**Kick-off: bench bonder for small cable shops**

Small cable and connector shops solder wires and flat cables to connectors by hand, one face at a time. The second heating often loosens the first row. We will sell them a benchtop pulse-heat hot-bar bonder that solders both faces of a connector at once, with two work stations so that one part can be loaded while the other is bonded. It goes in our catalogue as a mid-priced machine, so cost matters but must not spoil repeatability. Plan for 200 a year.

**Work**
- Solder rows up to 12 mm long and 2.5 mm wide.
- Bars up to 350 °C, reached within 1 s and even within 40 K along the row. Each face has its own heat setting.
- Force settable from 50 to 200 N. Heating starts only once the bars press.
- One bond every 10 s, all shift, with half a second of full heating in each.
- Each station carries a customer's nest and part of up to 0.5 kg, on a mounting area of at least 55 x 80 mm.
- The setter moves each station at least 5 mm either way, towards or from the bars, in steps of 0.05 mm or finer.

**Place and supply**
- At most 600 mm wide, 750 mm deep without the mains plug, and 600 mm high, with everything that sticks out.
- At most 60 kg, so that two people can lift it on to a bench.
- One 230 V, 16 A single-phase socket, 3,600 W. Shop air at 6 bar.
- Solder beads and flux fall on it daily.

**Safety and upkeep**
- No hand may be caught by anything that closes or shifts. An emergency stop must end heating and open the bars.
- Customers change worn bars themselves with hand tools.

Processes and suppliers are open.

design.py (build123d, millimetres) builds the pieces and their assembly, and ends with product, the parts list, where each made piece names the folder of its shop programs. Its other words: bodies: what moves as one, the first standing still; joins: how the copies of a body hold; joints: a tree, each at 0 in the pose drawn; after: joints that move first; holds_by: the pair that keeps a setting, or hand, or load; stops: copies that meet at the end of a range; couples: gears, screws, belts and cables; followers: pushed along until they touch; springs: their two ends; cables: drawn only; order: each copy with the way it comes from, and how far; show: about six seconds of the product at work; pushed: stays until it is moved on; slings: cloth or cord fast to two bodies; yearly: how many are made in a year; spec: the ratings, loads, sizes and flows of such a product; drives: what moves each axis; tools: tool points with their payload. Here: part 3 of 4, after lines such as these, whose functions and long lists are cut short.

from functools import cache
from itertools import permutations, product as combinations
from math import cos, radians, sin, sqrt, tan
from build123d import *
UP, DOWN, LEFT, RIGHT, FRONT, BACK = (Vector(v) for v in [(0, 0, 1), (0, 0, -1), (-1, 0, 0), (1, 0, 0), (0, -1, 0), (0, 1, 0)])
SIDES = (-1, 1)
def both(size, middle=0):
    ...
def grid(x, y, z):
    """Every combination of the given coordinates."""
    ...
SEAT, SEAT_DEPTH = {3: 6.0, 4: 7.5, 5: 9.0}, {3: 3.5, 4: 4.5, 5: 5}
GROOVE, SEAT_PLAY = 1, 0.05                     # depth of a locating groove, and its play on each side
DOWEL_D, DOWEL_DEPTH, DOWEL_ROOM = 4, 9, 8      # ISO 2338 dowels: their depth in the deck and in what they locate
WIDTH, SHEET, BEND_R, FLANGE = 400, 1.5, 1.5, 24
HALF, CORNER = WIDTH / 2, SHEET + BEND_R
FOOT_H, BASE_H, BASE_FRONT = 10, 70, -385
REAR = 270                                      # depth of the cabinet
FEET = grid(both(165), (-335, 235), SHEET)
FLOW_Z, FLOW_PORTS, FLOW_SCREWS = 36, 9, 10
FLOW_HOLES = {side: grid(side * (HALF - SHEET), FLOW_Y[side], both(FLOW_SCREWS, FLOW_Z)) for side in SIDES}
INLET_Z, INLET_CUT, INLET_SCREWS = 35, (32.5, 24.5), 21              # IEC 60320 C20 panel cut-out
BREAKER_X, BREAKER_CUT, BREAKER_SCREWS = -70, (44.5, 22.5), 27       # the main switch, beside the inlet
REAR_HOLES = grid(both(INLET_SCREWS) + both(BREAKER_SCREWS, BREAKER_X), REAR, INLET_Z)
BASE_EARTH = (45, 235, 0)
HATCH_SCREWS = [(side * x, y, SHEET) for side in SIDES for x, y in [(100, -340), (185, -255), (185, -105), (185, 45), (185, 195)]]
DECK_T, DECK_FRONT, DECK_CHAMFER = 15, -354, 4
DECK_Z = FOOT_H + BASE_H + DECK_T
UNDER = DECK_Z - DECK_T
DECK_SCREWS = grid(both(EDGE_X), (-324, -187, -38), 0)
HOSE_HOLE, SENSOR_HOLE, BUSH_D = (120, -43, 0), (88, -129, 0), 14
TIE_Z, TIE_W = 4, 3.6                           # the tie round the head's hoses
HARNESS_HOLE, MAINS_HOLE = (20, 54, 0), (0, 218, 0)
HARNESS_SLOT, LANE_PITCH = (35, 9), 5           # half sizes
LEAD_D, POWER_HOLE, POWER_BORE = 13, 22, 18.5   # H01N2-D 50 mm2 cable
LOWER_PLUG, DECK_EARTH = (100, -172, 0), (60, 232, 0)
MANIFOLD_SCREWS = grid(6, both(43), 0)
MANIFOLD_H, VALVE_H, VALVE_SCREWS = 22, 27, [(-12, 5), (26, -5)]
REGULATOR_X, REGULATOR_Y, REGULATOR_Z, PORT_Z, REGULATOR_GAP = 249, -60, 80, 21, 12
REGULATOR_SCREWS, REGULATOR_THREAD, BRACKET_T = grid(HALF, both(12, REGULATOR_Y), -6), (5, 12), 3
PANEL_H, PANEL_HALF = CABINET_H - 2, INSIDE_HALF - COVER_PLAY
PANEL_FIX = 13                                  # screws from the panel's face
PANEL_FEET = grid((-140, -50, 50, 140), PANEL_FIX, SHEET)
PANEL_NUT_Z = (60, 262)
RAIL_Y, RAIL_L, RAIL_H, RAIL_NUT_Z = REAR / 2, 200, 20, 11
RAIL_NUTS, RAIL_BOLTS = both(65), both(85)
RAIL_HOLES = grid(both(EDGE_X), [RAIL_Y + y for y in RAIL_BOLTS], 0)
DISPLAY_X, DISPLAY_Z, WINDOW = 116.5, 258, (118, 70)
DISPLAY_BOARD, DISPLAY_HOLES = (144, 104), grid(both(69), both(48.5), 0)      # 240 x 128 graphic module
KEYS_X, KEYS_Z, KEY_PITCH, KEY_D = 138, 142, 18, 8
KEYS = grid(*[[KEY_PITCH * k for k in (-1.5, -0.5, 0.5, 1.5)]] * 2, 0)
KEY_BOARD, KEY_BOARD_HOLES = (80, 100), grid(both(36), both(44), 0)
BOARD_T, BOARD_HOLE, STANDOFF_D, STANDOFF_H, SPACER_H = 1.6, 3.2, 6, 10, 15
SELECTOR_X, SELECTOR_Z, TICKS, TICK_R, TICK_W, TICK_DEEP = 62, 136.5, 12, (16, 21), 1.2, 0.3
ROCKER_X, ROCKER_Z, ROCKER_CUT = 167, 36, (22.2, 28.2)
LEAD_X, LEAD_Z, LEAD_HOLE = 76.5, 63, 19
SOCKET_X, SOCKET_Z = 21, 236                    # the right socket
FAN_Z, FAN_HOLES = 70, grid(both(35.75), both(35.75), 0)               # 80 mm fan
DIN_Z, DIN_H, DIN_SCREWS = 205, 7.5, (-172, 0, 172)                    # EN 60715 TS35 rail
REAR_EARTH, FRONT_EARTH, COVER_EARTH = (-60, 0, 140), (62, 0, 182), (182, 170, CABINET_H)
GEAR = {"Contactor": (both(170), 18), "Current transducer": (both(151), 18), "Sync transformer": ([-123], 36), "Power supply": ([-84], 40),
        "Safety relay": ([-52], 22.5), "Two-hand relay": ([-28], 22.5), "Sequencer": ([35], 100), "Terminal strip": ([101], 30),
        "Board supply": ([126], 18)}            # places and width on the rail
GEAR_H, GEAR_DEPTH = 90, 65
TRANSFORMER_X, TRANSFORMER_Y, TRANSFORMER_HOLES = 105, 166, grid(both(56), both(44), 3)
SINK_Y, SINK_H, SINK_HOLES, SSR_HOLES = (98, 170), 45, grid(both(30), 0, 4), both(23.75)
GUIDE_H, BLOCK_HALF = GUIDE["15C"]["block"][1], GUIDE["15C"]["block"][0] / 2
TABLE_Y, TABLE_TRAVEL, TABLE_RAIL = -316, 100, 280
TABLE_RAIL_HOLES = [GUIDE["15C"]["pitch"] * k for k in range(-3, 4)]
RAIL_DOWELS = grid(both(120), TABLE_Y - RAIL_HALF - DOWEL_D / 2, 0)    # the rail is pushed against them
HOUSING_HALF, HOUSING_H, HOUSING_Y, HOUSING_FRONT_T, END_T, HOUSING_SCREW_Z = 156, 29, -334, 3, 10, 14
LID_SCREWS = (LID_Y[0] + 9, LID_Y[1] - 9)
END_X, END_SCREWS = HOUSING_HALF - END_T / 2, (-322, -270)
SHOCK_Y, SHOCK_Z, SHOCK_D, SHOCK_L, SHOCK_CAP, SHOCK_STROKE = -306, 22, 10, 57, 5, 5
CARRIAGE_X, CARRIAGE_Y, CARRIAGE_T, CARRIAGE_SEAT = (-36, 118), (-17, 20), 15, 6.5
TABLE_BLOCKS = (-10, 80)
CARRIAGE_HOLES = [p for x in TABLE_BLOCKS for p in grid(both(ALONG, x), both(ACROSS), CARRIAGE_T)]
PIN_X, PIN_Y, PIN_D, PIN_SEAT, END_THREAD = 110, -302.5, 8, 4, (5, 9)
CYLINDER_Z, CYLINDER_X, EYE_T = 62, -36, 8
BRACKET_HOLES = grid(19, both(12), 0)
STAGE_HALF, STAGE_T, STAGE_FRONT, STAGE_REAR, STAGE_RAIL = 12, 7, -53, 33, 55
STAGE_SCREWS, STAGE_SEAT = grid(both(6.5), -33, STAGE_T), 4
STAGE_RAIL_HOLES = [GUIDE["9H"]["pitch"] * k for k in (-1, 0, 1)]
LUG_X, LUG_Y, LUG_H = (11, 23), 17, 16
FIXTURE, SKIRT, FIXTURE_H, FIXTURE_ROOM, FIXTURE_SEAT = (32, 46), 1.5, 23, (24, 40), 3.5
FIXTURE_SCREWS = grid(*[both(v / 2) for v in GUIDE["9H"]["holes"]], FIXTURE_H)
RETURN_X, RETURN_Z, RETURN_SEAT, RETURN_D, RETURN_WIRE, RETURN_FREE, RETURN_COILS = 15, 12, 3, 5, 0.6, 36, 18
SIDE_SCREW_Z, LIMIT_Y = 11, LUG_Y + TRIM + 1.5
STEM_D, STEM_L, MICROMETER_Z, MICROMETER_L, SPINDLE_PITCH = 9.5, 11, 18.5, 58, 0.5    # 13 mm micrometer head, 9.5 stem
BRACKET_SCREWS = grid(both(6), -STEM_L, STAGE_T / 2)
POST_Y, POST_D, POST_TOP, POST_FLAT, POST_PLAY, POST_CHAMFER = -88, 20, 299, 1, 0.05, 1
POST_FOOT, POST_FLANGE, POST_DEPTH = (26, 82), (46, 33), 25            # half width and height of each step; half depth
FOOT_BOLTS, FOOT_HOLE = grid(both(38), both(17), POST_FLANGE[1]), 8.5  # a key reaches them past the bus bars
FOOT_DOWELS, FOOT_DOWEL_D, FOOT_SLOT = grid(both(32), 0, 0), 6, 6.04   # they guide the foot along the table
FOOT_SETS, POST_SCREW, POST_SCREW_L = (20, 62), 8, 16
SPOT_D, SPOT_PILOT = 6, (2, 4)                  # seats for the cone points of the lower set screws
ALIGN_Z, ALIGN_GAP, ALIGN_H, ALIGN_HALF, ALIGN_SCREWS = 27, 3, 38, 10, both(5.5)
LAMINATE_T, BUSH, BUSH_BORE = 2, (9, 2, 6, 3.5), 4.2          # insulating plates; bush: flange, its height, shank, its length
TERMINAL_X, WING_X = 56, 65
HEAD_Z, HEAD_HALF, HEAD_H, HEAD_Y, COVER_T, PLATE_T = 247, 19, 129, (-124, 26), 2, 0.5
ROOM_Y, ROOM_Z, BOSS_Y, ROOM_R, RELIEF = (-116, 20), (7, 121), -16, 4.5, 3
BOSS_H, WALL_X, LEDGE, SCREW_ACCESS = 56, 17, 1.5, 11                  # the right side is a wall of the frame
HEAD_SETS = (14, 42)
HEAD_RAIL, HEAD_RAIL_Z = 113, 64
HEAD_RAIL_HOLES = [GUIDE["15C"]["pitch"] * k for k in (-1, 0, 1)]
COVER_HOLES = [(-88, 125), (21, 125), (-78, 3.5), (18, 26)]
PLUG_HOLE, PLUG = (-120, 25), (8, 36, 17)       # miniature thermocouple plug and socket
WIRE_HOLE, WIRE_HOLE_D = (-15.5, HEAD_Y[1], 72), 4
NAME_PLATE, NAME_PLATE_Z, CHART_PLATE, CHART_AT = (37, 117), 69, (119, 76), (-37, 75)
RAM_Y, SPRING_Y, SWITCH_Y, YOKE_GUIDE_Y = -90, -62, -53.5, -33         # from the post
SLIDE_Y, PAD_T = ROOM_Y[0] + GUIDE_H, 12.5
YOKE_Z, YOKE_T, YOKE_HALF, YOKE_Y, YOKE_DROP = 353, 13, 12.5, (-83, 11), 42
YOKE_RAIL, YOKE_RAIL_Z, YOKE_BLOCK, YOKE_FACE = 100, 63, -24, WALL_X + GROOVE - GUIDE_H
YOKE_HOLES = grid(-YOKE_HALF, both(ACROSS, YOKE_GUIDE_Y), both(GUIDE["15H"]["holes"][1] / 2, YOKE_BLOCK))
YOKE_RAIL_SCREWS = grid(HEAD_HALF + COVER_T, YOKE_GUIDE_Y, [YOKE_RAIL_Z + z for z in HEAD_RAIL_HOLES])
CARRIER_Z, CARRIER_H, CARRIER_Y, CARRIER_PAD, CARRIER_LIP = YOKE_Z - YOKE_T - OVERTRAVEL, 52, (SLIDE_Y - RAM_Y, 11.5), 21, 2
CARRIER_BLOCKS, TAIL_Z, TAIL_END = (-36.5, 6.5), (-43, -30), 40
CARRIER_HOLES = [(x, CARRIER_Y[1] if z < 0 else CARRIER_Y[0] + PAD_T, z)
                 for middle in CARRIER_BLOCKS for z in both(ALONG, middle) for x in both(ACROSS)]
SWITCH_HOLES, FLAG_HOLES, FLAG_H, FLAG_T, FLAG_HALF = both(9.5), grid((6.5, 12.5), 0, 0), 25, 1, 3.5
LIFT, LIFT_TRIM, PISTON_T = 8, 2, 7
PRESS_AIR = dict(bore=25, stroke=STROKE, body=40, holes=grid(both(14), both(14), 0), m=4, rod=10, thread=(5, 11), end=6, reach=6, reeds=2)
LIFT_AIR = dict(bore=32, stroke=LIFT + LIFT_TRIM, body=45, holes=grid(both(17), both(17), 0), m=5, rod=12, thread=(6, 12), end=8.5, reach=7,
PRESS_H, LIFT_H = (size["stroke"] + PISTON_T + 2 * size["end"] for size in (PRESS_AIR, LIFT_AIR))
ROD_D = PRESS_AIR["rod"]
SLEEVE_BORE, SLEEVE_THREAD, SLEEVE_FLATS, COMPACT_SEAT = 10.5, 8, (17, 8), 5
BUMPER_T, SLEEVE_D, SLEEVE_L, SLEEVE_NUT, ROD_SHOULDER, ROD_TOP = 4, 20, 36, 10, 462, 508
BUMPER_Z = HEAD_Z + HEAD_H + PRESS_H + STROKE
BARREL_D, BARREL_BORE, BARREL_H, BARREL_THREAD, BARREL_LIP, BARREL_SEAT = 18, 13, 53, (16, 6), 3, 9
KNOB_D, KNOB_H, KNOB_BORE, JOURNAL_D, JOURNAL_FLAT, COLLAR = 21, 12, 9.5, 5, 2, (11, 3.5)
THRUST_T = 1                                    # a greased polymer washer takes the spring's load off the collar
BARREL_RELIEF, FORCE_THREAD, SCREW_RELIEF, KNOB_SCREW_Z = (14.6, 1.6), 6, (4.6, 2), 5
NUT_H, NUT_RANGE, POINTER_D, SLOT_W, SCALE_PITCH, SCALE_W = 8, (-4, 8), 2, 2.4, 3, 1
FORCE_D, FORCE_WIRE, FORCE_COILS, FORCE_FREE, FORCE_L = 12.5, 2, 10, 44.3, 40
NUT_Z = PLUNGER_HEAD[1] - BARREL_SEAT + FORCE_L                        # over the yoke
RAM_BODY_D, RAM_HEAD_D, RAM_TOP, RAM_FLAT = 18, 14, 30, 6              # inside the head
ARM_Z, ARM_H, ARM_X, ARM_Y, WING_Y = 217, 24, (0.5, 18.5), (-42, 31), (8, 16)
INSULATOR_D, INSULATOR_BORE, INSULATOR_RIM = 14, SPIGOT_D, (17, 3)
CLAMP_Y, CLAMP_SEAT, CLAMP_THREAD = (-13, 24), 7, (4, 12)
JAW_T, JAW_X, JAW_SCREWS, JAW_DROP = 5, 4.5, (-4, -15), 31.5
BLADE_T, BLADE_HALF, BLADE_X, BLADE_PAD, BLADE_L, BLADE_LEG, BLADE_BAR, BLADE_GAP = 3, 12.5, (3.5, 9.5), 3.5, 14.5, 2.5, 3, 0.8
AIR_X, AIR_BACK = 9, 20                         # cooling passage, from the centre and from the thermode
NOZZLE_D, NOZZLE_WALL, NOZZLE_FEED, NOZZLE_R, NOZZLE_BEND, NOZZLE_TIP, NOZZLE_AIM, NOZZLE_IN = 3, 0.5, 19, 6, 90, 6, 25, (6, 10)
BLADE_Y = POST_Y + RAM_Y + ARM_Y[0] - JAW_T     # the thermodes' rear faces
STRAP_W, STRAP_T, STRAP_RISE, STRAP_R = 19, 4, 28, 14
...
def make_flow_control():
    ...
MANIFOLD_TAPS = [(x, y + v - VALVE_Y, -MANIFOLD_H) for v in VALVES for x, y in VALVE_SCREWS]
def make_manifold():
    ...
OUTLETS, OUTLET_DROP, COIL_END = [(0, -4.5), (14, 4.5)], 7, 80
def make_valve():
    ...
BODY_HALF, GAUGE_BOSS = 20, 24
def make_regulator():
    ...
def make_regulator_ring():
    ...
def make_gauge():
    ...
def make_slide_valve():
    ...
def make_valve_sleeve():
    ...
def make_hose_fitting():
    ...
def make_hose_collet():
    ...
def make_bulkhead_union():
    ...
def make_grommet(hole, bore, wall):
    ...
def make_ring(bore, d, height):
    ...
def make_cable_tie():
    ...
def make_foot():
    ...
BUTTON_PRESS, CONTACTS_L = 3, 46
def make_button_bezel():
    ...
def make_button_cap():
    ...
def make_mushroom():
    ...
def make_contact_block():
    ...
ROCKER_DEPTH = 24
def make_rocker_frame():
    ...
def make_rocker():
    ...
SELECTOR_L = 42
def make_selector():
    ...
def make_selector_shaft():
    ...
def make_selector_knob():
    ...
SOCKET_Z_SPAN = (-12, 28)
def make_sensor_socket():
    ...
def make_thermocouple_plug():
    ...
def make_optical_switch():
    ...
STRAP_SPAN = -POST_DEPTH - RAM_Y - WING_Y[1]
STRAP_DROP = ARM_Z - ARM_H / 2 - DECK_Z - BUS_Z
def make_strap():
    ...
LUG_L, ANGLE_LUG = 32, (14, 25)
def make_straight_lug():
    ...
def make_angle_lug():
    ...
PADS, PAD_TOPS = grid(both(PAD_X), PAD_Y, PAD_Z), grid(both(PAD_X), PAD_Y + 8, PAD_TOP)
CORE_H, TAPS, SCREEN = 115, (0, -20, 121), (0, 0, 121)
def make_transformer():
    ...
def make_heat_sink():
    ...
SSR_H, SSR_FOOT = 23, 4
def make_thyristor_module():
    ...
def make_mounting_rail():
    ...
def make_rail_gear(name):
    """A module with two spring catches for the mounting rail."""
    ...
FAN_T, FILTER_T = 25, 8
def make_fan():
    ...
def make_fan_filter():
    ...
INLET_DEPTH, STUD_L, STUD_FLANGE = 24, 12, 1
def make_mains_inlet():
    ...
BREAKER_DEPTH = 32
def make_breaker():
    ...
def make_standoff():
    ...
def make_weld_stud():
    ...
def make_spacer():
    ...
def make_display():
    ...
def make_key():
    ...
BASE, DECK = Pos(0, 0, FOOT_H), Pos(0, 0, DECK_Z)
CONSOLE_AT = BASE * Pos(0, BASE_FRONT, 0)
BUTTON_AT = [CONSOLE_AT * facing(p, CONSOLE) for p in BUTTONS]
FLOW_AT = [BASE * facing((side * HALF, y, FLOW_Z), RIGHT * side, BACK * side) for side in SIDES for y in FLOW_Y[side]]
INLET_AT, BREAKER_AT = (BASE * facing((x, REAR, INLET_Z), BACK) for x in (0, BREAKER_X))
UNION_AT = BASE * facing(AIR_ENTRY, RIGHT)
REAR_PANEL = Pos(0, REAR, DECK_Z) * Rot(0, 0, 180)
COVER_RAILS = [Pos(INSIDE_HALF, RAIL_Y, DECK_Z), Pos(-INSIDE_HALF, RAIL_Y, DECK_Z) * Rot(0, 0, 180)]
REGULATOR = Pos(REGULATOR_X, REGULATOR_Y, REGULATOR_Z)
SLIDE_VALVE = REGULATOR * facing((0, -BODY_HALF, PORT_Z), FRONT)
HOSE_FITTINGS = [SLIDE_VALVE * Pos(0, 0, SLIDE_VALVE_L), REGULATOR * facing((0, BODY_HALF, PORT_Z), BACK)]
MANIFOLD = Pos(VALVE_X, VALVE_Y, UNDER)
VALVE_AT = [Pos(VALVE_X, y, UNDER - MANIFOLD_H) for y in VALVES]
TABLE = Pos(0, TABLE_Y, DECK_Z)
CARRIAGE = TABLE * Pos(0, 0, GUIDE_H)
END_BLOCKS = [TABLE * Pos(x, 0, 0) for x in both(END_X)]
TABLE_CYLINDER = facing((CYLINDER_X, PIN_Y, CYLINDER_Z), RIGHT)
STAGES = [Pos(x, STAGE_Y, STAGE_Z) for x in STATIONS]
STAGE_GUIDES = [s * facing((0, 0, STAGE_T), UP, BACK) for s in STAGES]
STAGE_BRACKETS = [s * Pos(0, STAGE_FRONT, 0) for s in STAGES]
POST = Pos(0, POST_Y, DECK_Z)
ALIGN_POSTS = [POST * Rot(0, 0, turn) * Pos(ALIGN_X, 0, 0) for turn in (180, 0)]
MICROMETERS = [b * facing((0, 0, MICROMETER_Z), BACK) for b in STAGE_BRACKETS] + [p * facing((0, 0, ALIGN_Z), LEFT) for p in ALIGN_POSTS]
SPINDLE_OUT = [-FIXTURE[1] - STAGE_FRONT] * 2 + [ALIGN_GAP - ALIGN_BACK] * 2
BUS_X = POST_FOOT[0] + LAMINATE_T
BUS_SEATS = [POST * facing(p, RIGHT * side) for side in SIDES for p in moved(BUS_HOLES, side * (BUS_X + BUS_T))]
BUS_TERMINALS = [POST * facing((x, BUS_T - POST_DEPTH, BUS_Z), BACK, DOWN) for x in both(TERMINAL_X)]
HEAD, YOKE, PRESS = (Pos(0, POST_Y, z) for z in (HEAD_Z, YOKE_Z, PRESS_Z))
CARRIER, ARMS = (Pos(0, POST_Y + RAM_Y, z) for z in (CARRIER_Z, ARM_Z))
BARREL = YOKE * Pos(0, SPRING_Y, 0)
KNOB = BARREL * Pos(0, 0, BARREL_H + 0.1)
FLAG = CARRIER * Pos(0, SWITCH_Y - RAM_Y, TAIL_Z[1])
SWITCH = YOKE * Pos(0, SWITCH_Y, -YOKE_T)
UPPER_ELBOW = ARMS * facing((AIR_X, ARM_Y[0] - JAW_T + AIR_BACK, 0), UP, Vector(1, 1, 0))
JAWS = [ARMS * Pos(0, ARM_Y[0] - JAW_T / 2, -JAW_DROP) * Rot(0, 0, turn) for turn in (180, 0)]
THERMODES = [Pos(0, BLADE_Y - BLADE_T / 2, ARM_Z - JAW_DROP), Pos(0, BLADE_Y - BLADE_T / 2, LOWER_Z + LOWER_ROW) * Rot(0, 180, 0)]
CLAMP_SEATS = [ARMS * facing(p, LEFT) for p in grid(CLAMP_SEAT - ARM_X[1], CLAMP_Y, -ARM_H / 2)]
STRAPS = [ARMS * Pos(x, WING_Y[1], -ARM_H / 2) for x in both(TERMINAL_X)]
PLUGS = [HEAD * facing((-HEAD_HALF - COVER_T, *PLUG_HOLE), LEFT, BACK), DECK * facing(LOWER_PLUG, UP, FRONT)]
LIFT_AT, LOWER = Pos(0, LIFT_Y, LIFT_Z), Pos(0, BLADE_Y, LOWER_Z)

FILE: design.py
LOWER_JAWS = [LOWER * Pos(0, 0, LOWER_ROW) * Rot(0, turn, 0) for turn in (180, 0)]
LIFT_CYLINDER = Pos(0, LIFT_Y, UNDER) * Rot(0, 180, 0)
UPRIGHT = LIFT_AT * Pos(0, LIFT_SPAN[1] - PAD_T / 2, LIFT_T)
STAND, HOOD = Pos(0, STAND_Y, DECK_Z), Pos(0, HOOD_Y, DECK_Z + STAND_H)
LOWER_SEATS = [LOWER * Pos(side * x, y, z - CLAMP_SEAT) for side in SIDES for x, y, z in LOWER_SCREWS]
LOWER_LUGS = [LOWER * facing((x, LOWER_L, LOWER_H / 2), BACK, DOWN) for x in both(TERMINAL_X)]
LOWER_FITTING = LOWER * facing(LOWER_PORT, RIGHT)
THROTTLES = ([PRESS * facing(p, RIGHT, Vector(0, 1, -1)) for p in PRESS_PORTS]
             + [LIFT_CYLINDER * facing(p, RIGHT, way) for p, way in zip(LIFT_PORTS, (BACK, UP))])
NOZZLES = [Pos(AIR_X, BLADE_Y + AIR_BACK, ARM_Z - ARM_H + NOZZLE_IN[0]) * Rot(0, 0, -NOZZLE_AIM),
           LOWER * Pos(AIR_X, AIR_BACK, LOWER_H - NOZZLE_IN[1]) * Rot(0, 180, 0) * Rot(0, 0, NOZZLE_AIM)]
SHOCKS = [facing((CARRIAGE_X[0] - TABLE_TRAVEL, SHOCK_Y, DECK_Z + SHOCK_Z), RIGHT), facing((CARRIAGE_X[1], SHOCK_Y, DECK_Z + SHOCK_Z), LEFT),
          *[LIFT_AT * facing((x, EAR_Y, LIFT_T + LIFT), DOWN) for x in both(EAR_X)]]

TRANSFORMERS = [Pos(x, TRANSFORMER_Y, DECK_Z) for x in both(TRANSFORMER_X)]
PAD_LUGS = ([TRANSFORMERS[0] * facing(p, UP, FRONT.rotate(Axis.Z, turn)) for p, turn in zip(PAD_TOPS, (30, 45))]
            + [TRANSFORMERS[1] * facing(p, FRONT, DOWN) for p in PADS])
SINKS = [Pos(0, y, DECK_Z) for y in SINK_Y]
DISPLAYS = [DECK * facing((x, STANDOFF_H, DISPLAY_Z), BACK, LEFT) for x in both(DISPLAY_X)]
CONTROL_BOARDS = [d * Pos(0, 0, BOARD_T + SPACER_H) for d in DISPLAYS]
KEY_BOARDS = [DECK * facing((x, STANDOFF_H + BOARD_T, KEYS_Z), FRONT) for x in both(KEYS_X)]
SELECTORS, ROCKERS, SOCKETS = ([DECK * facing((side * x, 0, z), FRONT) for side in SIDES]
                               for x, z in [(SELECTOR_X, SELECTOR_Z), (ROCKER_X, ROCKER_Z), (SOCKET_X, SOCKET_Z)])
DIN_RAIL = DECK * facing((0, REAR - SHEET, DIN_Z), FRONT)
GEAR_AT = {name: [DIN_RAIL * Pos(x, 0, DIN_H) for x in places] for name, (places, _) in GEAR.items()}
FAN, FILTER = DECK * facing((0, REAR - SHEET, FAN_Z), FRONT), DECK * facing((0, REAR, FAN_Z), BACK)
EARTH_STUDS = [BASE * Pos(BASE_EARTH), REAR_PANEL * facing(REAR_EARTH, BACK), DECK * facing(FRONT_EARTH, BACK), DECK * facing(COVER_EARTH, DOWN)]
EARTH_SEATS = [s * Pos(0, 0, SHEET + STUD_FLANGE * (k > 1)) for k, s in enumerate(EARTH_STUDS)] + [DECK * Pos(DECK_EARTH)]


def at(places, piece, rise=0):
    """Copies of a piece, or of the standard part of that name."""
    piece = standard(STANDARD[piece]) if isinstance(piece, str) else piece
    return [place * Pos(0, 0, rise) * piece for place in places]


def seats(datums, face, points):
    return [datum * facing(p, face) for datum in (datums if isinstance(datums, list) else [datums]) for p in points]


if __name__ == "__main__":
    origin = [(0, 0, 0)]
    panel_nuts = [s for panel in (DECK, REAR_PANEL) for side in SIDES
                  for s in seats(panel, LEFT * side, grid(side * (PANEL_HALF - SHEET), PANEL_FIX, PANEL_NUT_Z))]
    board_posts = on_panel(DISPLAY_HOLES, both(DISPLAY_X), DISPLAY_Z) + on_panel(KEY_BOARD_HOLES, both(KEYS_X), KEYS_Z)
    head_guide = lambda z: facing((0, POST_Y + ROOM_Y[0], z), BACK, UP)
    lift_guide = lambda z: facing((0, STAND_Y, z), FRONT, UP)
    yoke_guide = lambda z: facing((WALL_X + GROOVE, POST_Y + YOKE_GUIDE_Y, z), LEFT, UP)
    post_screws = lambda k: seats(POST, BACK, [(0, POST_D / 2 - POST_FLAT, z) for z in (FOOT_SETS[k], HEAD_Z - DECK_Z + HEAD_SETS[k])])
    lock_nut, bezel, cap = make_ring_nut(10, 13, 3), make_button_bezel(), make_button_cap()
    assembly = Compound(children=[
        DECK * make_deck(),  # Deck-1
        BASE * make_base_tray(),  # Base tray-1
        CONSOLE_AT * make_console(),  # Console-1
        *at(seats(BASE, DOWN, moved(DECK_SCREWS + RAIL_HOLES, z=BASE_H - SHEET)), "Deck nut"),  # Deck nut
        *at(seats(BASE, UP, FEET), "Foot nut"),  # Foot nut
        *at(seats(BASE, RIGHT, FLOW_HOLES[-1]) + seats(BASE, LEFT, FLOW_HOLES[1]) + seats(BASE, FRONT, moved(REAR_HOLES, y=-SHEET)), "Base nut"),  # Base nut
        *at(seats(BASE, UP, FEET), make_foot(), -SHEET),  # Foot
        BASE * Pos(0, 0, -SHEET) * make_service_hatch(),  # Service hatch-1
        *at(seats(BASE, UP, HATCH_SCREWS), "Hatch nut"),  # Hatch nut
        *at(seats(BASE, DOWN, HATCH_SCREWS), "Hatch screw", 2 * SHEET),  # Hatch screw
        *at(EARTH_STUDS[:2], "Earth stud"),  # Earth stud
        *at(EARTH_STUDS[2:], make_weld_stud()),  # Weld stud
        *at(EARTH_SEATS, make_ring(4.3, 8, 1)),  # Earth washer
        *at(EARTH_SEATS[4:], "Earth screw", 1),  # Earth screw
        *at(EARTH_SEATS[:4], "Earth nut", 1),  # Earth nut
        *at(seats(DECK, UP, DECK_SCREWS), "Deck screw"),  # Deck screw
        BUTTON_AT[0] * bezel,  # Reset bezel-1
        BUTTON_AT[0] * cap,  # Reset button-1
        *at(BUTTON_AT[1:3], bezel),  # Start bezel
        *at(BUTTON_AT[1:3], cap),  # Start button
        BUTTON_AT[3] * bezel,  # Stop bezel-1
        BUTTON_AT[3] * make_mushroom(),  # Stop button-1
        *at(BUTTON_AT, make_contact_block()),  # Contact block
        INLET_AT * make_mains_inlet(),  # Mains inlet-1
        *at(seats(INLET_AT, UP, grid(both(INLET_SCREWS), 0, 3)), "Inlet screw"),  # Inlet screw
        BREAKER_AT * make_breaker(),  # Breaker-1
        *at(seats(BREAKER_AT, UP, grid(both(BREAKER_SCREWS), 0, 3)), "Breaker screw"),  # Breaker screw

        *at(FLOW_AT, make_flow_control()),  # Flow control
        *at(seats(FLOW_AT, BACK, [(0, 18, 13)]), make_needle(9)),  # Flow needle
        *at(seats(FLOW_AT, UP, grid(0, both(FLOW_SCREWS), FLOW_T)), "Flow control screw"),  # Flow control screw
        UNION_AT * make_bulkhead_union(),  # Bulkhead union-1
        UNION_AT * Pos(0, 0, -SHEET - 4) * make_ring_nut(14, 17, 4),  # Union nut-1
        *at(seats(DECK, RIGHT, REGULATOR_SCREWS), make_ring(5.3, 12, REGULATOR_GAP)),  # Regulator spacer
        Pos(HALF + REGULATOR_GAP, REGULATOR_Y, REGULATOR_Z) * make_regulator_bracket(),  # Regulator bracket-1
        *at(seats(DECK, RIGHT, REGULATOR_SCREWS), "Regulator screw", REGULATOR_GAP + BRACKET_T),  # Regulator screw
        REGULATOR * make_regulator(),  # Regulator-1
        REGULATOR * Pos(0, 0, -BRACKET_T) * make_regulator_ring(),  # Regulator ring-1
        REGULATOR * facing((GAUGE_BOSS, 0, PORT_Z), RIGHT) * make_gauge(),  # Gauge-1
        SLIDE_VALVE * make_slide_valve(),  # Slide valve-1
        SLIDE_VALVE * make_valve_sleeve(),  # Valve sleeve-1
        *at(HOSE_FITTINGS, make_hose_fitting()),  # Hose fitting
        *at(HOSE_FITTINGS, make_hose_collet()),  # Hose collet
        MANIFOLD * make_manifold(),  # Manifold-1
        *at(seats(MANIFOLD, DOWN, MANIFOLD_SCREWS), "Manifold screw", MANIFOLD_H),  # Manifold screw
        VALVE_AT[0] * make_valve(),  # Table valve-1
        *at(VALVE_AT[1::2], make_valve()),  # Valve
        VALVE_AT[2] * make_valve(),  # Cooling valve-1
        *at(seats(MANIFOLD, DOWN, MANIFOLD_TAPS), "Valve screw", VALVE_H),  # Valve screw
        *at(seats(DECK, UP, [HOSE_HOLE, SENSOR_HOLE]), make_grommet(BUSH_D, 11, DECK_T)),  # Hose grommet
        *at(seats(DECK, UP, POWER_HOLES), make_grommet(POWER_HOLE, POWER_BORE, DECK_T)),  # Deck grommet
        DECK * Pos(HOSE_HOLE) * Pos(0, 0, TIE_Z) * make_cable_tie(),  # Cable tie-1

        *at(seats(DECK, UP, RAIL_DOWELS), "Rail dowel", -DOWEL_DEPTH),  # Rail dowel
        TABLE * make_guide_rail("15C", TABLE_RAIL, TABLE_RAIL_HOLES),  # Table rail-1
        *at(seats(TABLE, UP, grid(TABLE_BLOCKS, 0, 0)), make_guide_block("15C")),  # Table block
        *at(seats(TABLE, DOWN, grid(TABLE_RAIL_HOLES, 0, -DECK_T)), "Table rail screw"),  # Table rail screw
        CARRIAGE * make_carriage(),  # Carriage-1

        *at(seats(CARRIAGE, UP, CARRIAGE_HOLES), "Carriage screw", -CARRIAGE_SEAT),  # Carriage screw
        Pos(PIN_X, PIN_Y, CYLINDER_Z + EYE_T / 2) * make_drive_pin(),  # Drive pin-1
        *at([Pos(PIN_X, PIN_Y, DECK_Z + GUIDE_H + CARRIAGE_T)], "Pin screw", -CARRIAGE_SEAT),  # Pin screw
        Pos(CYLINDER_X, PIN_Y, UNDER) * make_cylinder_bracket(),  # Cylinder bracket-1
        *at(seats(Pos(CYLINDER_X, PIN_Y, UNDER), DOWN, BRACKET_HOLES), "Cylinder bracket screw", BRACKET_T),  # Cylinder bracket screw
        TABLE_CYLINDER * make_table_cylinder(),  # Table cylinder-1
        TABLE_CYLINDER * make_table_rod(),  # Table rod-1
        Pos(PIN_X, PIN_Y, CYLINDER_Z) * make_rod_eye(),  # Rod eye-1
        *at([facing((PIN_X - EYE_L, PIN_Y, CYLINDER_Z), LEFT)], "Eye nut"),  # Eye nut
        *at([facing((PIN_X, PIN_Y, CYLINDER_Z), DOWN)], "Eye screw", EYE_T / 2),  # Eye screw
        *at(END_BLOCKS, make_end_block()),  # End block
        *at(seats(DECK, DOWN, grid(both(END_X), END_SCREWS, -DECK_T)), "End block screw"),  # End block screw
        Pos(0, HOUSING_Y, DECK_Z) * make_housing_front(),  # Housing front-1
        DECK * make_housing_lid(),  # Housing lid-1
        *at(seats(DECK, FRONT, grid(both(END_X), HOUSING_Y, HOUSING_SCREW_Z)), "Housing front screw", HOUSING_FRONT_T),  # Housing front screw
        *at(seats(DECK, UP, grid(both(END_X), LID_SCREWS, HOUSING_H)), "Housing lid screw"),  # Housing lid screw
        *at(SHOCKS, make_shock_body()),  # Shock absorber
        *at(SHOCKS, make_shock_cap()),  # Shock cap
        *[s * Pos(0, 0, -SHOCK_STROKE * (k == 1)) * make_shock_plunger() for k, s in enumerate(SHOCKS)],  # Shock plunger
        *at([DECK * facing((side * HOUSING_HALF, SHOCK_Y, SHOCK_Z), RIGHT * side) for side in SIDES] + seats(HOOD, UP, grid(both(EAR_X), EAR_HALF, EAR_TOP)), lock_nut),  # Lock nut
        TABLE_CYLINDER * Pos(0, 0, BRACKET_T) * lock_nut,  # Lock nut-5
        *at(SELECTORS, lock_nut),  # Lock nut

        *at(STAGES, make_stage_base()),  # Stage base
        *at(seats(STAGES, UP, STAGE_SCREWS), "Stage screw", -STAGE_SEAT),  # Stage screw
        *at(STAGE_GUIDES, make_guide_rail("9H", STAGE_RAIL, STAGE_RAIL_HOLES)),  # Stage rail
        *at(STAGE_GUIDES, make_guide_block("9H")),  # Stage block
        *at(seats(STAGES, DOWN, grid(0, STAGE_RAIL_HOLES, 0)), "Stage rail screw", -SEAT_DEPTH[3]),  # Stage rail screw
        *at(STAGES, make_fixture_plate()),  # Fixture plate
        *at(seats(STAGES, UP, FIXTURE_SCREWS), "Fixture screw", -FIXTURE_SEAT),  # Fixture screw
        *at(seats(STAGES, BACK, grid(both(RETURN_X), -FIXTURE_ROOM[1], RETURN_Z)), make_return_spring()),  # Return spring
        *at(seats(STAGES, FRONT, grid(both(RETURN_X), -FIXTURE[1], RETURN_Z)), "Spring guide screw"),  # Spring guide screw
        *at(seats(STAGES, LEFT, grid(-FIXTURE[0], both(LIMIT_Y), SIDE_SCREW_Z)), "Limit screw"),  # Limit screw
        *at(seats(STAGES, LEFT, [(-LUG_X[1], 0, SIDE_SCREW_Z)]), "Lock screw", 10.2),  # Lock screw
        *at(STAGE_BRACKETS, make_micrometer_bracket()),  # Micrometer bracket
        *at(seats(STAGE_BRACKETS, FRONT, BRACKET_SCREWS), "Bracket screw", -SEAT_DEPTH[3]),  # Bracket screw
        *at(MICROMETERS, make_micrometer_body()),  # Micrometer
        *[m * Pos(0, 0, out) * make_micrometer_thimble() for m, out in zip(MICROMETERS, SPINDLE_OUT)],  # Thimble
        *at(seats(STAGE_BRACKETS, RIGHT, [(0, -STEM_L / 2, MICROMETER_Z)]) + seats(ALIGN_POSTS, UP, [(STEM_L / 2, 0, ALIGN_Z)]), "Stem screw", STEM_D / 2 + 5.99),  # Stem screw

        *at(seats(POST, UP, FOOT_DOWELS), "Foot dowel", -DOWEL_DEPTH),  # Foot dowel
        POST * make_post_foot(),  # Post foot-1
        *at(seats(POST, UP, FOOT_BOLTS), "Foot washer"),  # Foot washer
        *at(seats(POST, UP, FOOT_BOLTS), "Foot bolt", 1.6),  # Foot bolt
        POST * make_post(),  # Post-1
        *at(post_screws(0), make_locating_screw(), POST_SCREW_L + 1 - SPOT_D / 2),  # Locating screw
        *at(post_screws(1), "Post screw", POST_SCREW_L),  # Post screw
        *at(ALIGN_POSTS, make_align_post()),  # Align post
        *at(seats(ALIGN_POSTS, DOWN, grid(STEM_L / 2, ALIGN_SCREWS, -DECK_T)), "Align post screw"),  # Align post screw
        *at([POST * Pos(x, 0, 0) for x in (-BUS_X, POST_FOOT[0])], make_bus_insulator()),  # Bus insulator
        POST * Pos(-BUS_X, 0, 0) * make_left_bus_bar(),  # Left bus bar-1
        POST * Pos(BUS_X, 0, 0) * make_right_bus_bar(),  # Right bus bar-1
        *at(BUS_SEATS + CLAMP_SEATS + LOWER_SEATS, make_insulating_bush()),  # Insulating bush
        *at(BUS_SEATS, "Bus screw", BUSH[1]),  # Bus screw
        *at(STRAPS, make_strap()),  # Strap
        *at(seats(STRAPS, FRONT, [(0, WING_Y[0] - WING_Y[1], 0)]), "Wing bolt"),  # Wing bolt
        *at(BUS_TERMINALS, "Bus bolt", LUG_T),  # Bus bolt
        *at(seats(STRAPS, BACK, [(0, STRAP_T, 0)]) + seats(STRAPS, FRONT, [(0, STRAP_SPAN - STRAP_T, -STRAP_DROP)]), "Strap nut"),  # Strap nut
        *at(BUS_TERMINALS, make_angle_lug()),  # Angle lug
        *at(LOWER_LUGS + PAD_LUGS, make_straight_lug()),  # Straight lug
        *at(LOWER_LUGS + PAD_LUGS, "Lug bolt", LUG_T),  # Lug bolt

        HEAD * make_head_frame(),  # Head frame-1
        head_guide(HEAD_Z + HEAD_RAIL_Z) * make_guide_rail("15C", HEAD_RAIL, HEAD_RAIL_HOLES),  # Head rail-1
        *at([head_guide(CARRIER_Z + z) for z in CARRIER_BLOCKS], make_guide_block("15C")),  # Head block
        *at(seats(HEAD, FRONT, grid(0, HEAD_Y[0], [HEAD_RAIL_Z + z for z in HEAD_RAIL_HOLES])), "Head rail screw", -SEAT_DEPTH[4]),  # Head rail screw
        yoke_guide(HEAD_Z + YOKE_RAIL_Z) * make_guide_rail("15H", YOKE_RAIL, HEAD_RAIL_HOLES),  # Yoke rail-1
        yoke_guide(YOKE_Z + YOKE_BLOCK) * make_guide_block("15H"),  # Yoke block-1
        *at(seats(HEAD, RIGHT, YOKE_RAIL_SCREWS), "Yoke rail screw"),  # Yoke rail screw
        YOKE * make_yoke(),  # Yoke-1
        *at(seats(YOKE, LEFT, YOKE_HOLES), "Yoke screw"),  # Yoke screw
        SWITCH * make_optical_switch(),  # Force switch-1
        *at(seats(SWITCH, DOWN, grid(SWITCH_HOLES, 0, -2.5)), "Switch screw"),  # Switch screw
        CARRIER * make_ram_carrier(),  # Ram carrier-1
        *at(seats(CARRIER, BACK, CARRIER_HOLES[:6]), "Carrier screw"),  # Carrier screw
        *at(seats(CARRIER, BACK, CARRIER_HOLES[6:]), "Carrier pad screw"),  # Carrier pad screw
        FLAG * make_flag(),  # Flag-1
        *at(seats(FLAG, UP, FLAG_HOLES), "Flag screw", FLAG_T),  # Flag screw
        BARREL * Pos(0, 0, -BARREL_SEAT) * make_spring_plunger(),  # Spring plunger-1
        *at(seats(CARRIER, DOWN, [(0, SPRING_Y - RAM_Y, TAIL_Z[0])]), "Plunger screw"),  # Plunger screw
        BARREL * Pos(0, 0, NUT_Z - FORCE_L) * make_force_spring(),  # Force spring-1
        BARREL * make_spring_barrel(),  # Spring barrel-1
        BARREL * Pos(0, 0, BARREL_H - BARREL_LIP) * make_force_screw(),  # Force screw-1
        BARREL * Pos(0, 0, BARREL_H - BARREL_LIP - THRUST_T) * make_ring(JOURNAL_D + 0.2, COLLAR[0], THRUST_T),  # Thrust washer-1
        BARREL * Pos(0, 0, NUT_Z) * make_force_nut(),  # Force nut-1
        *at(seats(BARREL, FRONT, [(0, -3.6, POINTER_Z)]), make_ring(1.2, POINTER_D + 0.04, 5)),  # Pointer
        KNOB * make_force_knob(),  # Force knob-1
        *at(seats(KNOB, BACK, [(0, JOURNAL_FLAT, KNOB_SCREW_Z)]), "Knob screw", 8),  # Knob screw
        PRESS * make_compact_cylinder(PRESS_AIR, PRESS_H, True),  # Press cylinder-1
        PRESS * make_press_rod(),  # Press rod-1
        YOKE * make_ring(5.3, ROD_D, PRESS_SPACER),  # Press rod spacer-1
        *at(seats(PRESS, UP, PRESS_AIR["holes"]), "Press cylinder screw", PRESS_H - COMPACT_SEAT),  # Press cylinder screw
        *at(seats(YOKE, DOWN, origin), "Rod screw", YOKE_T),  # Rod screw
        Pos(0, POST_Y, BUMPER_Z) * make_ring(ROD_D + 0.3, SLEEVE_D, BUMPER_T),  # Bumper-1
        Pos(0, POST_Y, BUMPER_Z + BUMPER_T) * make_stroke_sleeve(),  # Stroke sleeve-1
        *at([Pos(0, POST_Y, BUMPER_Z + BUMPER_T)], "Sleeve nut", SLEEVE_L),  # Sleeve nut
        Pos(0, POST_Y, ROD_TOP) * make_thread_cap(),  # Thread cap-1
        *at(THROTTLES, make_elbow(True)),  # Throttle
        *at(THROTTLES, make_needle(5), 15),  # Throttle needle
        HEAD * Pos(-HEAD_HALF - COVER_T / 2, 0, 0) * make_head_cover(),  # Head cover-1
        *at(seats(HEAD, LEFT, [(-HEAD_HALF, y, z) for y, z in COVER_HOLES]), "Head cover screw", COVER_T),  # Head cover screw
        HEAD * facing((0, HEAD_Y[0], NAME_PLATE_Z), FRONT) * make_name_plate(),  # Name plate-1
        HEAD * facing((-HEAD_HALF - COVER_T, *CHART_AT), LEFT) * make_chart_plate(),  # Chart plate-1
        *at(PLUGS, make_thermocouple_plug()),  # Thermocouple plug
        *at(PLUGS, "Plug screw", PLUG[0]),  # Plug screw

        ARMS * Pos(0, 0, INSULATOR_RIM[1]) * make_ram(),  # Ram-1
        *at(seats(CARRIER, LEFT, [(-RAM_FLAT, 0, CARRIER_BLOCKS[0])]), "Ram screw", 12),  # Ram screw
        ARMS * make_ram_insulator(),  # Ram insulator-1
        ARMS * facing((0, 0, -ARM_H / 2), RIGHT) * make_cross_pin(),  # Cross pin-1
        ARMS * make_upper_left_arm(),  # Upper left arm-1
        ARMS * make_upper_right_arm(),  # Upper right arm-1
        *at(CLAMP_SEATS, "Clamp screw", BUSH[1]),  # Clamp screw
        *at(JAWS, make_jaw()),  # Jaw
        *at(seats(ARMS, FRONT, grid(both(JAW_X), ARM_Y[0], JAW_SCREWS)), "Jaw screw", JAW_T),  # Jaw screw
        *at(THERMODES, make_thermode()),  # Thermode
        *at(seats(THERMODES, FRONT, BLADE_HOLES), "Thermode screw"),  # Thermode screw
        UPPER_ELBOW * make_elbow(False),  # Air elbow-1
        *at(NOZZLES, make_nozzle()),  # Nozzle

        STAND * make_lift_stand(),  # Lift stand-1
        *at(seats(STAND, UP, STAND_DOWELS), "Stand dowel", -DOWEL_DEPTH),  # Stand dowel
        *at(seats(STAND, DOWN, STAND_SCREWS), "Stand screw", DECK_T),  # Stand screw
        lift_guide(DECK_Z + LIFT_RAIL_Z) * make_guide_rail("15C", LIFT_RAIL, LIFT_RAIL_HOLES),  # Lift rail-1
        lift_guide(LIFT_Z + LIFT_T + UPRIGHT_MID) * make_guide_block("15C"),  # Lift block-1
        *at(seats(STAND, BACK, grid(0, STAND_T, [LIFT_RAIL_Z + z for z in LIFT_RAIL_HOLES])), "Lift rail screw", -SEAT_DEPTH[4]),  # Lift rail screw
        UPRIGHT * make_lift_upright(),  # Lift upright-1
        *at(seats(UPRIGHT, FRONT, UPRIGHT_HOLES), "Upright screw", -UPRIGHT_SEAT),  # Upright screw
        LIFT_AT * make_lift_plate(),  # Lift plate-1
        *at(seats(LIFT_AT, DOWN, UPRIGHT_SCREWS), "Lift plate screw"),  # Lift plate screw
        LIFT_CYLINDER * make_compact_cylinder(LIFT_AIR, LIFT_H, False),  # Lift cylinder-1
        LIFT_CYLINDER * make_lift_rod(),  # Lift rod-1
        *at(seats(LIFT_CYLINDER, UP, LIFT_AIR["holes"]), "Lift cylinder screw", LIFT_H - COMPACT_SEAT),  # Lift cylinder screw
        LIFT_AT * Pos(0, 0, -LIFT_SPACER) * make_ring(6.4, LIFT_AIR["rod"], LIFT_SPACER),  # Lift rod spacer-1
        *at([LIFT_AT], "Lift rod screw", LIFT_T - LIFT_SEAT[1]),  # Lift rod screw
        LIFT_AT * Pos(0, 0, LIFT_T) * make_lift_insulator(),  # Lift insulator-1
        LOWER * make_lower_left_arm(),  # Lower left arm-1
        LOWER * make_lower_right_arm(),  # Lower right arm-1
        *at(LOWER_SEATS, "Lower arm screw", BUSH[1]),  # Lower arm screw
        LOWER * make_slit_insulator(),  # Slit insulator-1
        *at(LOWER_JAWS, make_lower_jaw()),  # Lower jaw
        *at(seats(LOWER, UP, grid(both(LOWER_JAW_SCREW[0]), LOWER_JAW_SCREW[1], LOWER_ROW)), "Lower jaw screw", JAW_HALF),  # Lower jaw screw
        LOWER_FITTING * make_straight_fitting(),  # Air fitting-1
        HOOD * make_lower_block(),  # Lower block-1
        *at(seats(HOOD, UP, HOOD_SCREWS), "Lower block screw", -SEAT_DEPTH[4]),  # Lower block screw

        DECK * make_front_panel(),  # Front panel-1
        REAR_PANEL * make_rear_panel(),  # Rear panel-1
        *at(seats([DECK, REAR_PANEL], UP, PANEL_FEET), "Panel screw"),  # Panel screw
        *at(COVER_RAILS, make_cover_rail()),  # Cover rail
        *at(seats(DECK, UP, RAIL_HOLES), "Cover rail screw", SHEET),  # Cover rail screw
        *at(panel_nuts + seats(COVER_RAILS, LEFT, grid(-SHEET, RAIL_NUTS, RAIL_NUT_Z)), "Cover nut"),  # Cover nut
        DECK * make_cabinet_cover(),  # Cabinet cover-1
        *at([DECK * facing((side * HALF, y, z), RIGHT * side) for side in SIDES for y, z in COVER_SCREWS], "Cover screw"),  # Cover screw
        *at(seats(DECK, FRONT, grid(both(LEAD_X), 0, LEAD_Z)), make_grommet(LEAD_HOLE, LEAD_D + 0.5, SHEET)),  # Lead grommet
        *at(seats(DECK, BACK, board_posts), make_standoff()),  # Standoff
        *at(DISPLAYS, make_display()),  # Display
        *at(seats(DISPLAYS, UP, DISPLAY_HOLES), make_spacer(), BOARD_T),  # Spacer
        *at(CONTROL_BOARDS, make_control_board()),  # Control board
        *at(KEY_BOARDS, make_key_board()),  # Key board
        *at(seats(KEY_BOARDS, UP, KEYS), make_key(), BOARD_T),  # Key
        *at(seats(CONTROL_BOARDS, UP, moved(DISPLAY_HOLES, z=BOARD_T)) + seats(KEY_BOARDS, DOWN, KEY_BOARD_HOLES), "Board screw"),  # Board screw
        *at(SELECTORS, make_selector()),  # Selector
        *at(SELECTORS, make_selector_shaft()),  # Selector shaft
        *at(SELECTORS, make_selector_knob()),  # Selector knob
        *at(ROCKERS, make_rocker_frame()),  # Rocker frame
        *at(ROCKERS, make_rocker()),  # Rocker
        *at(SOCKETS, make_sensor_socket()),  # Sensor socket
        *at(SOCKETS, make_ring_nut(12, 15, 3), -SHEET - 3),  # Socket nut
        *at(TRANSFORMERS, make_transformer()),  # Transformer
        *at(seats(TRANSFORMERS, UP, TRANSFORMER_HOLES), "Transformer bolt"),  # Transformer bolt
        *at(SINKS, make_heat_sink()),  # Heat sink
        *at(seats(SINKS, UP, SINK_HOLES), "Heat sink screw"),  # Heat sink screw
        *at(SINKS, make_thyristor_module(), SINK_H),  # Thyristor module
        *at(seats(SINKS, UP, grid(0, SSR_HOLES, SINK_H)), "Thyristor screw", SSR_FOOT),  # Thyristor screw
        DIN_RAIL * make_mounting_rail(),  # Mounting rail-1
        *at(seats(DIN_RAIL, DOWN, grid(DIN_SCREWS, 0, -SHEET)), "Mounting rail screw"),  # Mounting rail screw
        *at(seats(DIN_RAIL, UP, grid(DIN_SCREWS, 0, 1)), "Mounting rail nut"),  # Mounting rail nut
        *at(GEAR_AT["Contactor"], make_rail_gear("Contactor")),  # Contactor
        *at(GEAR_AT["Current transducer"], make_rail_gear("Current transducer")),  # Current transducer
        *at(GEAR_AT["Sync transformer"], make_rail_gear("Sync transformer")),  # Sync transformer
        *at(GEAR_AT["Power supply"], make_rail_gear("Power supply")),  # Power supply
        *at(GEAR_AT["Safety relay"], make_rail_gear("Safety relay")),  # Safety relay
        *at(GEAR_AT["Two-hand relay"], make_rail_gear("Two-hand relay")),  # Two-hand relay
        *at(GEAR_AT["Sequencer"], make_rail_gear("Sequencer")),  # Sequencer
        *at(GEAR_AT["Terminal strip"], make_rail_gear("Terminal strip")),  # Terminal strip
        *at(GEAR_AT["Board supply"], make_rail_gear("Board supply")),  # Board supply
        FAN * make_fan(),  # Fan-1
        FILTER * make_fan_filter(),  # Fan filter-1
        *at(seats(FILTER, UP, FAN_HOLES), "Fan screw", FILTER_T),  # Fan screw
        *at(seats(FAN, UP, FAN_HOLES), "Fan nut", FAN_T),  # Fan nut
    ])


# Wiring and piping

def point(place, *local):
    return tuple((place * Pos(*local)).position) if local else tuple(place.position)


def run(d, colour, *corners):
    """A cable through straight runs and bends of 3.3 diameters; a fourth item names the body that carries a corner."""
    spots = [Vector(c[:3]) for c in corners]
    bodies = [c[3] if len(c) > 3 else "frame" for c in corners]
    ways = [(b - a).normalized() for a, b in zip(spots, spots[1:])]
    through = [(bodies[0], spots[0], ways[0])]
    for body, spot, before, after in zip(bodies[1:], spots[1:], ways, ways[1:]):
        reach = 3.3 * d * tan(radians(before.get_angle(after)) / 2)
        through += [(body, spot - before * reach, before), (body, spot + after * reach, after)]
    through.append((bodies[-1], spots[-1], ways[-1]))
    return loop(d, colour, *[t for k, t in enumerate(through) if k == 0 or (t[1] - through[k - 1][1]).length > 0.5])


def pair(*corners):
    """The red and the black lead of a 24 V part, side by side."""
    return [run(1.5, colour, *moved(corners, *[side * 0.6] * 3)) for side, colour in zip(SIDES, ("red", "black"))]


def loop(d, colour, *through):
    """A cable through (body, point, direction)."""
    return {"d": d, "finish": f"{colour} rubber",
            "through": [[body, [round(v, 2) for v in spot], [round(v, 3) for v in Vector(way).normalized()]] for body, spot, way in through]}


GEAR_TOP, GEAR_BOTTOM = DECK_Z + DIN_Z + GEAR_H / 2, DECK_Z + DIN_Z - GEAR_H / 2
SSR_TOP = DECK_Z + SINK_H + SSR_H
PLUG_ROW, PLUG_H = -42, 6                       # the control board's connectors
BOARD_PLUGS = {"supply": -56, "contactor": -46, "trigger": -36, "current": -25, "sync": -14, "sequencer": 8, "keys": 32, "thermocouple": 54}
KEY_PLUG_Y, RIBBON_Y = 43, 40


def gear(name, x, y, z=GEAR_TOP, k=0):
    return GEAR[name][0][k] + x, y, z


def link(d, colour, a, b, rise):
    """From the top of one module to the top of another."""
    return run(d, colour, a, (*a[:2], GEAR_TOP + rise), (*b[:2], GEAR_TOP + rise), b)


def board_plug(k, name):
    return point(CONTROL_BOARDS[k], BOARD_PLUGS[name], PLUG_ROW, BOARD_T + PLUG_H)


def to_board(d, colour, start, k, name, rise, y):
    x, _, z = end = board_plug(k, name)
    return run(d, colour, start, (*start[:2], GEAR_TOP + rise), (x, y, GEAR_TOP + rise), (x, y, z), end)


def riser(lane, z, name, x):
    """From under the deck, through the harness slot, to the underside of a module."""
    lane, y, end = HARNESS_HOLE[0] + LANE_PITCH * lane, HARNESS_HOLE[1], gear(name, x, 225, GEAR_BOTTOM)
    return [(lane, y, z), (lane, y, 240), (lane, y + 30, 240), (end[0], 190, 240), (*end[:2], 240), end]


def outlet(valve, port):
    x, y = OUTLETS[port]
    return point(VALVE_AT[valve], x + 7, y, -VALVE_H - OUTLET_DROP)


def flow_port(k, side):
    return point(FLOW_AT[k], side * FLOW_PORTS * SIDES[k // 2], 0, -FLOW_STUB)


def from_valve(valve, port, x, *rest):
    start = outlet(valve, port)
    return run(4, "black", start, (x, *start[1:]), *rest)

def hose_riser(dx, dy):
    x, y = HOSE_HOLE[0] + dx, HOSE_HOLE[1] + dy
    return [(x, y, 24), (x, y, DECK_Z + TIE_Z + TIE_W / 2), (x, y, 107)]


def heavy_leads():
    """Each has a straight lug at the transformer, which is threaded through panel or deck before it is bolted."""
    bus = [point(p, ANGLE_LUG[0], 0, ANGLE_LUG[1]) for p in BUS_TERMINALS]
    pads, beyond = ([point(p, LUG_L + extra, 0, LUG_BARREL / 2) for p in PAD_LUGS] for extra in (0, 14))
    lower = [point(p, LUG_L, 0, LUG_BARREL / 2) for p in LOWER_LUGS]
    z, lead = DECK_Z + LEAD_Z, lambda *corners: run(LEAD_D, "#c9a9a0", *corners)
    inside = [[beyond[0], (-LEAD_X, 20, z)], [(pads[1][0] + pads[1][1] - 45, 45, pads[1][2]), (LEAD_X, 45, z)]]
    return [*[lead(pad, *way, (side * LEAD_X, -18, z), (end[0], end[1] + 16, end[2]), (*end, "post"))
              for side, pad, way, end in zip(SIDES, pads, inside, bus)],
            *[lead(a, (*a[:2], 36), (a[0], 28, 36), (b[0], -85, 36), (*b[:2], 36), (*b, "lift")) for a, b in zip(pads[2:], lower)]]


def power_cables():
    inlet, studs = lambda x, z: (x, REAR - INLET_DEPTH, FOOT_H + INLET_Z + z), [point(s, 0, 0, STUD_L) for s in EARTH_STUDS]
    breaker, bond = lambda x, z: (BREAKER_X + x, REAR - BREAKER_DEPTH, FOOT_H + INLET_Z + z), gear("Terminal strip", 0, 240, GEAR_BOTTOM)
    cables = [
        run(7, "grey", inlet(0, -5), (0, 205, 40), (breaker(12, -5)[0], 205, 40), breaker(12, -5)),
        run(3, "green", inlet(10, -6), (10, 230, 39), (*studs[0][:2], 39), studs[0]),
        run(3, "green", inlet(6, 6), (6, 219, 51), (6, 219, 215), (studs[1][0], 219, 215), (studs[1][0], 235, studs[1][2]), studs[1]),
        run(3, "green", studs[2], (studs[2][0], 140, studs[2][2]), (studs[2][0], 185, 229), (studs[1][0], 238, 229), studs[1]),
        run(3, "green", studs[3], (*studs[3][:2], 380), (160, 150, 340), (184, 170, 300), (184, 170, 229), (90, 238, 229), studs[1]),
        run(3, "green", point(DECK, *DECK_EARTH[:2], 4), (*DECK_EARTH[:2], 215), studs[1]),
        run(2, "green", bond, (*bond[:2], studs[1][2]), (75, bond[1], studs[1][2]), studs[1]),
        link(4, "grey", gear("Power supply", -8, 220), gear("Sync transformer", -8, 220), 16),
        link(4, "blue", gear("Power supply", 8, 250), gear("Terminal strip", 0, 250), 30),
        link(2, "blue", gear("Board supply", 0, 256), gear("Terminal strip", 5, 256), 14),
        link(3, "blue", gear("Terminal strip", -8, 240), gear("Sequencer", 35, 240), 14),
        link(3, "blue", gear("Terminal strip", 8, 232), gear("Safety relay", 5, 232), 22),
        link(3, "blue", gear("Safety relay", 0, 242), gear("Sequencer", -20, 242), 18),
        link(3, "blue", gear("Safety relay", -5, 256), gear("Two-hand relay", 0, 256), 14),
        link(3, "blue", gear("Two-hand relay", 0, 226), gear("Sequencer", -30, 226), 14),
        *pair(point(FAN, 30, 40, 12), (30, 256.5, 222), gear("Terminal strip", -5, 250, 222), gear("Terminal strip", -5, 250, GEAR_BOTTOM))]
    for k, side in enumerate(SIDES):
        x, y, load, riser_y = side * ROCKER_X, SINK_Y[k] - 20, breaker(-14 + 8 * k, 6), MAINS_HOLE[1] + 3 * side
        rocker = lambda z, across=0: (x + side * across, ROCKER_DEPTH, DECK_Z + ROCKER_Z + z)
        selector = lambda z: (side * SELECTOR_X, SHEET + SELECTOR_L, DECK_Z + SELECTOR_Z + z)
        taps, screen = (point(TRANSFORMERS[k], *p) for p in (TAPS, SCREEN))
        feed, out = (gear(name, 0, 222, GEAR_BOTTOM, k) for name in ("Contactor", "Current transducer"))
        supply, tap_off = gear(("Power supply", "Board supply")[k], 0, 240, GEAR_BOTTOM), rocker(-6, 6)
        cables += [
            run(5, "grey", load, (load[0], riser_y, load[2]), (-2, riser_y, load[2]), (-2, riser_y, 232), (x + 11 * side, 205, 232),
                (x, 60, 232), (x, 60, rocker(6)[2]), rocker(6)),
            run(4, "grey", rocker(-6), (x, 80, rocker(-6)[2]), (x, 80, 240), (*feed[:2], 240), feed),
            run(3, "grey", tap_off, (tap_off[0], 88, tap_off[2]), (tap_off[0], 88, 226), (tap_off[0], 190, 226), (*supply[:2], 226), supply),
            link(4, "grey", gear("Contactor", 0, 252, k=k), gear("Current transducer", 0, 222, k=k), 16),
            run(4, "grey", out, (*out[:2], 236), (out[0], 185, 236), (14 * side, y, 226), (14 * side, y, SSR_TOP)),
            run(4, "grey", (-14 * side, y, SSR_TOP), (-14 * side, y, selector(-12)[2]), (side * SELECTOR_X, 66, selector(-12)[2]), selector(-12)),
            run(6, "grey", selector(8), (side * SELECTOR_X, 85, selector(8)[2]), (taps[0], 120, taps[2]), taps),
            run(3, "blue", *[(x - 6 * side, *spot) for spot in [rocker(0)[1:], (98, rocker(0)[2]), (98, taps[2])]],
                *[(taps[0] + 20 * side, v, taps[2]) for v in (120, taps[1])]),
            run(3, "green", screen, (screen[0], 234, screen[2]), (studs[1][0] + 15 * side, 234, screen[2]), studs[1])]
    return cables


def signal_cables():
    cables = []
    for k in range(2):
        trigger, keys = board_plug(k, "trigger"), board_plug(k, "keys")
        gate, key_plug = (14 * SIDES[k], SINK_Y[k] + 20, SSR_TOP), point(KEY_BOARDS[k], 0, KEY_PLUG_Y + 3, BOARD_T + 3)
        ribbon, module = point(CONTROL_BOARDS[k], 0, RIBBON_Y, BOARD_T + PLUG_H), point(DISPLAYS[k], 0, RIBBON_Y, BOARD_T)
        cables += [
            to_board(3, "blue", gear(("Terminal strip", "Board supply")[k], 0, 218), k, "supply", 52, 60 + 5 * k),
            to_board(2, "blue", gear("Contactor", 0, 214, k=k), k, "contactor", 34, 106),
            to_board(2, "white", gear("Current transducer", 0, 212, k=k), k, "current", 40, 112),
            to_board(3, "white", gear("Sync transformer", 8, 218 + 10 * k), k, "sync", 58, 72 + 5 * k),
            to_board(3, "white", gear("Sequencer", 10 * SIDES[k], 218), k, "sequencer", 46, 84 + 5 * k),
            run(3, "white", trigger, (trigger[0], 100, trigger[2]), (*gate[:2], 275), gate),
            run(1.5, "white", key_plug, (*key_plug[:2], 293), (keys[0], 48, 293), (keys[0], 48, keys[2]), keys),
            run(1.2, "grey", module, (module[0], 19, module[2]), (module[0], 19, 412), (module[0], 44, 412), (module[0], 44, ribbon[2]), ribbon)]
    for k, (lane, name, x) in enumerate([(1, "Safety relay", -5), (2, "Two-hand relay", -5), (3, "Two-hand relay", 5), (4, "Safety relay", 5)]):
        start, bend = (point(BUTTON_AT[k], 0, 0, -CONTACTS_L - extra) for extra in (0, 9))
        up, y = riser(lane, bend[2], name, x), -240 - 5 * k
        cables.append(run(3, "grey", start, bend, (bend[0], y, bend[2]), (up[0][0], y, bend[2]), *up))
    for k, valve in enumerate(VALVE_AT):
        coil, up = point(valve, COIL_END - 8 - 6 * k, 0, 0), riser(-k, 70, "Sequencer", -20 - 6 * k)
        way = [coil, (*coil[:2], 70), (coil[0], 5 * k, 70), (up[0][0], 5 * k, 70), *up]
        cables += pair(*way) + [run(1.5, "white", *moved(way, 1.2, -1.2))] * (k == 0)      # the table's valve has two coils
    for k, z in enumerate(REEDS):
        reed, up, x = point(TABLE_CYLINDER, 16, 0, z), riser(-4 - k, CYLINDER_Z, "Sequencer", -42 - 4 * k), -67 - 4 * k
        cables.append(run(2, "grey", reed, (reed[0], -266 + 4 * k, CYLINDER_Z), *[(x + 1 - k, -245, CYLINDER_Z)], (x, 24 + 4 * k, CYLINDER_Z),
                          (up[0][0], 24 + 4 * k, CYLINDER_Z), *up))
    inside, outside = ([point(s, 0, 0, z) for s in SOCKETS] for z in SOCKET_Z_SPAN)
    for reed in (point(PRESS, *p) for p in compact_reeds(PRESS_AIR, PRESS_H)):
        cables.append(run(2, "red", (*reed, "post"), (reed[0], -52, reed[2], "post"), (outside[1][0], -40, outside[1][2]), outside[1]))
    reed = point(LIFT_CYLINDER, *compact_reeds(LIFT_AIR, LIFT_H)[0])
    cables.append(run(2, "grey", reed, (reed[0], -20, reed[2]), *riser(-6, reed[2], "Sequencer", 20)))
    upper, lower, force = board_plug(0, "thermocouple"), board_plug(1, "thermocouple"), gear("Sequencer", -35, 218)
    mouth, tail = ([point(p, x, 0, PLUG[0] / 2) for p in PLUGS] for x in (-6, PLUG[1] - 6))
    bars, hole = [point(t, 0, 0, BLADE_BAR / 2 - BLADE_L) for t in THERMODES], point(HEAD, *WIRE_HOLE)
    sensor = SENSOR_HOLE[0] + 2.5, SENSOR_HOLE[1]
    return cables + [
        loop(1, "white", ("post", mouth[0], FRONT), ("post", (-22, -220, 250), (0.3, 0, -1)), ("post", (2, -220, 238), RIGHT),
             ("post", (24, -221, 243), (1, 0, -0.3)),
             ("ram", (10, -232, 222), (-0.6, 0, -1)), ("ram", (0, -234, 195), DOWN), ("ram", (0, -234, 180), DOWN),
             ("ram", Vector(bars[0]) + FRONT * BLADE_T / 2, BACK)),
        loop(5, "black", ("post", tail[0], BACK), ("post", (-26, -120, 272), BACK), ("frame", (-46, -72, 268), (-0.5, 0.7, 0.5)),
             ("frame", (-44, -58, 306), (0.5, 0, 1)), ("frame", outside[0], BACK)),
        run(3, "green", inside[0], (inside[0][0], 52, inside[0][2]), (upper[0], 52, upper[2]), upper),
        run(1, "white", (*(Vector(bars[1]) + BACK * BLADE_T / 2), "lift"), (0, -221, bars[1][2], "lift"), (24, -221, bars[1][2], "lift"),
            (28, -214, 132, "lift"), (34, -214, 101), (tail[1][0], -215, tail[1][2]), tail[1]),
        run(3, "green", mouth[1], (mouth[1][0], -158, mouth[1][2]), (sensor[0], -142, 108), (*sensor, 108), (*sensor, 68),
            (45, 20, 68), *riser(5, 68, "Sequencer", 0)[:1], (45, HARNESS_HOLE[1], 270), (lower[0], HARNESS_HOLE[1], lower[2]), lower),
        loop(3, "black", ("frame", outside[1], FRONT), ("post", (hole[0], hole[1] + 2, hole[2]), FRONT), ("post", (hole[0], -70, hole[2]), FRONT),
             *[("head", point(YOKE, hole[0] - 1, y, YOKE_BLOCK + 3), FRONT) for y in (-14, -45)], ("head", point(SWITCH, -6.5, -1.5, -8), RIGHT)),
        run(3, "grey", inside[1], (inside[1][0], 110, inside[1][2]), (force[0], 160, GEAR_TOP + 16), (*force[:2], GEAR_TOP + 16), force)]
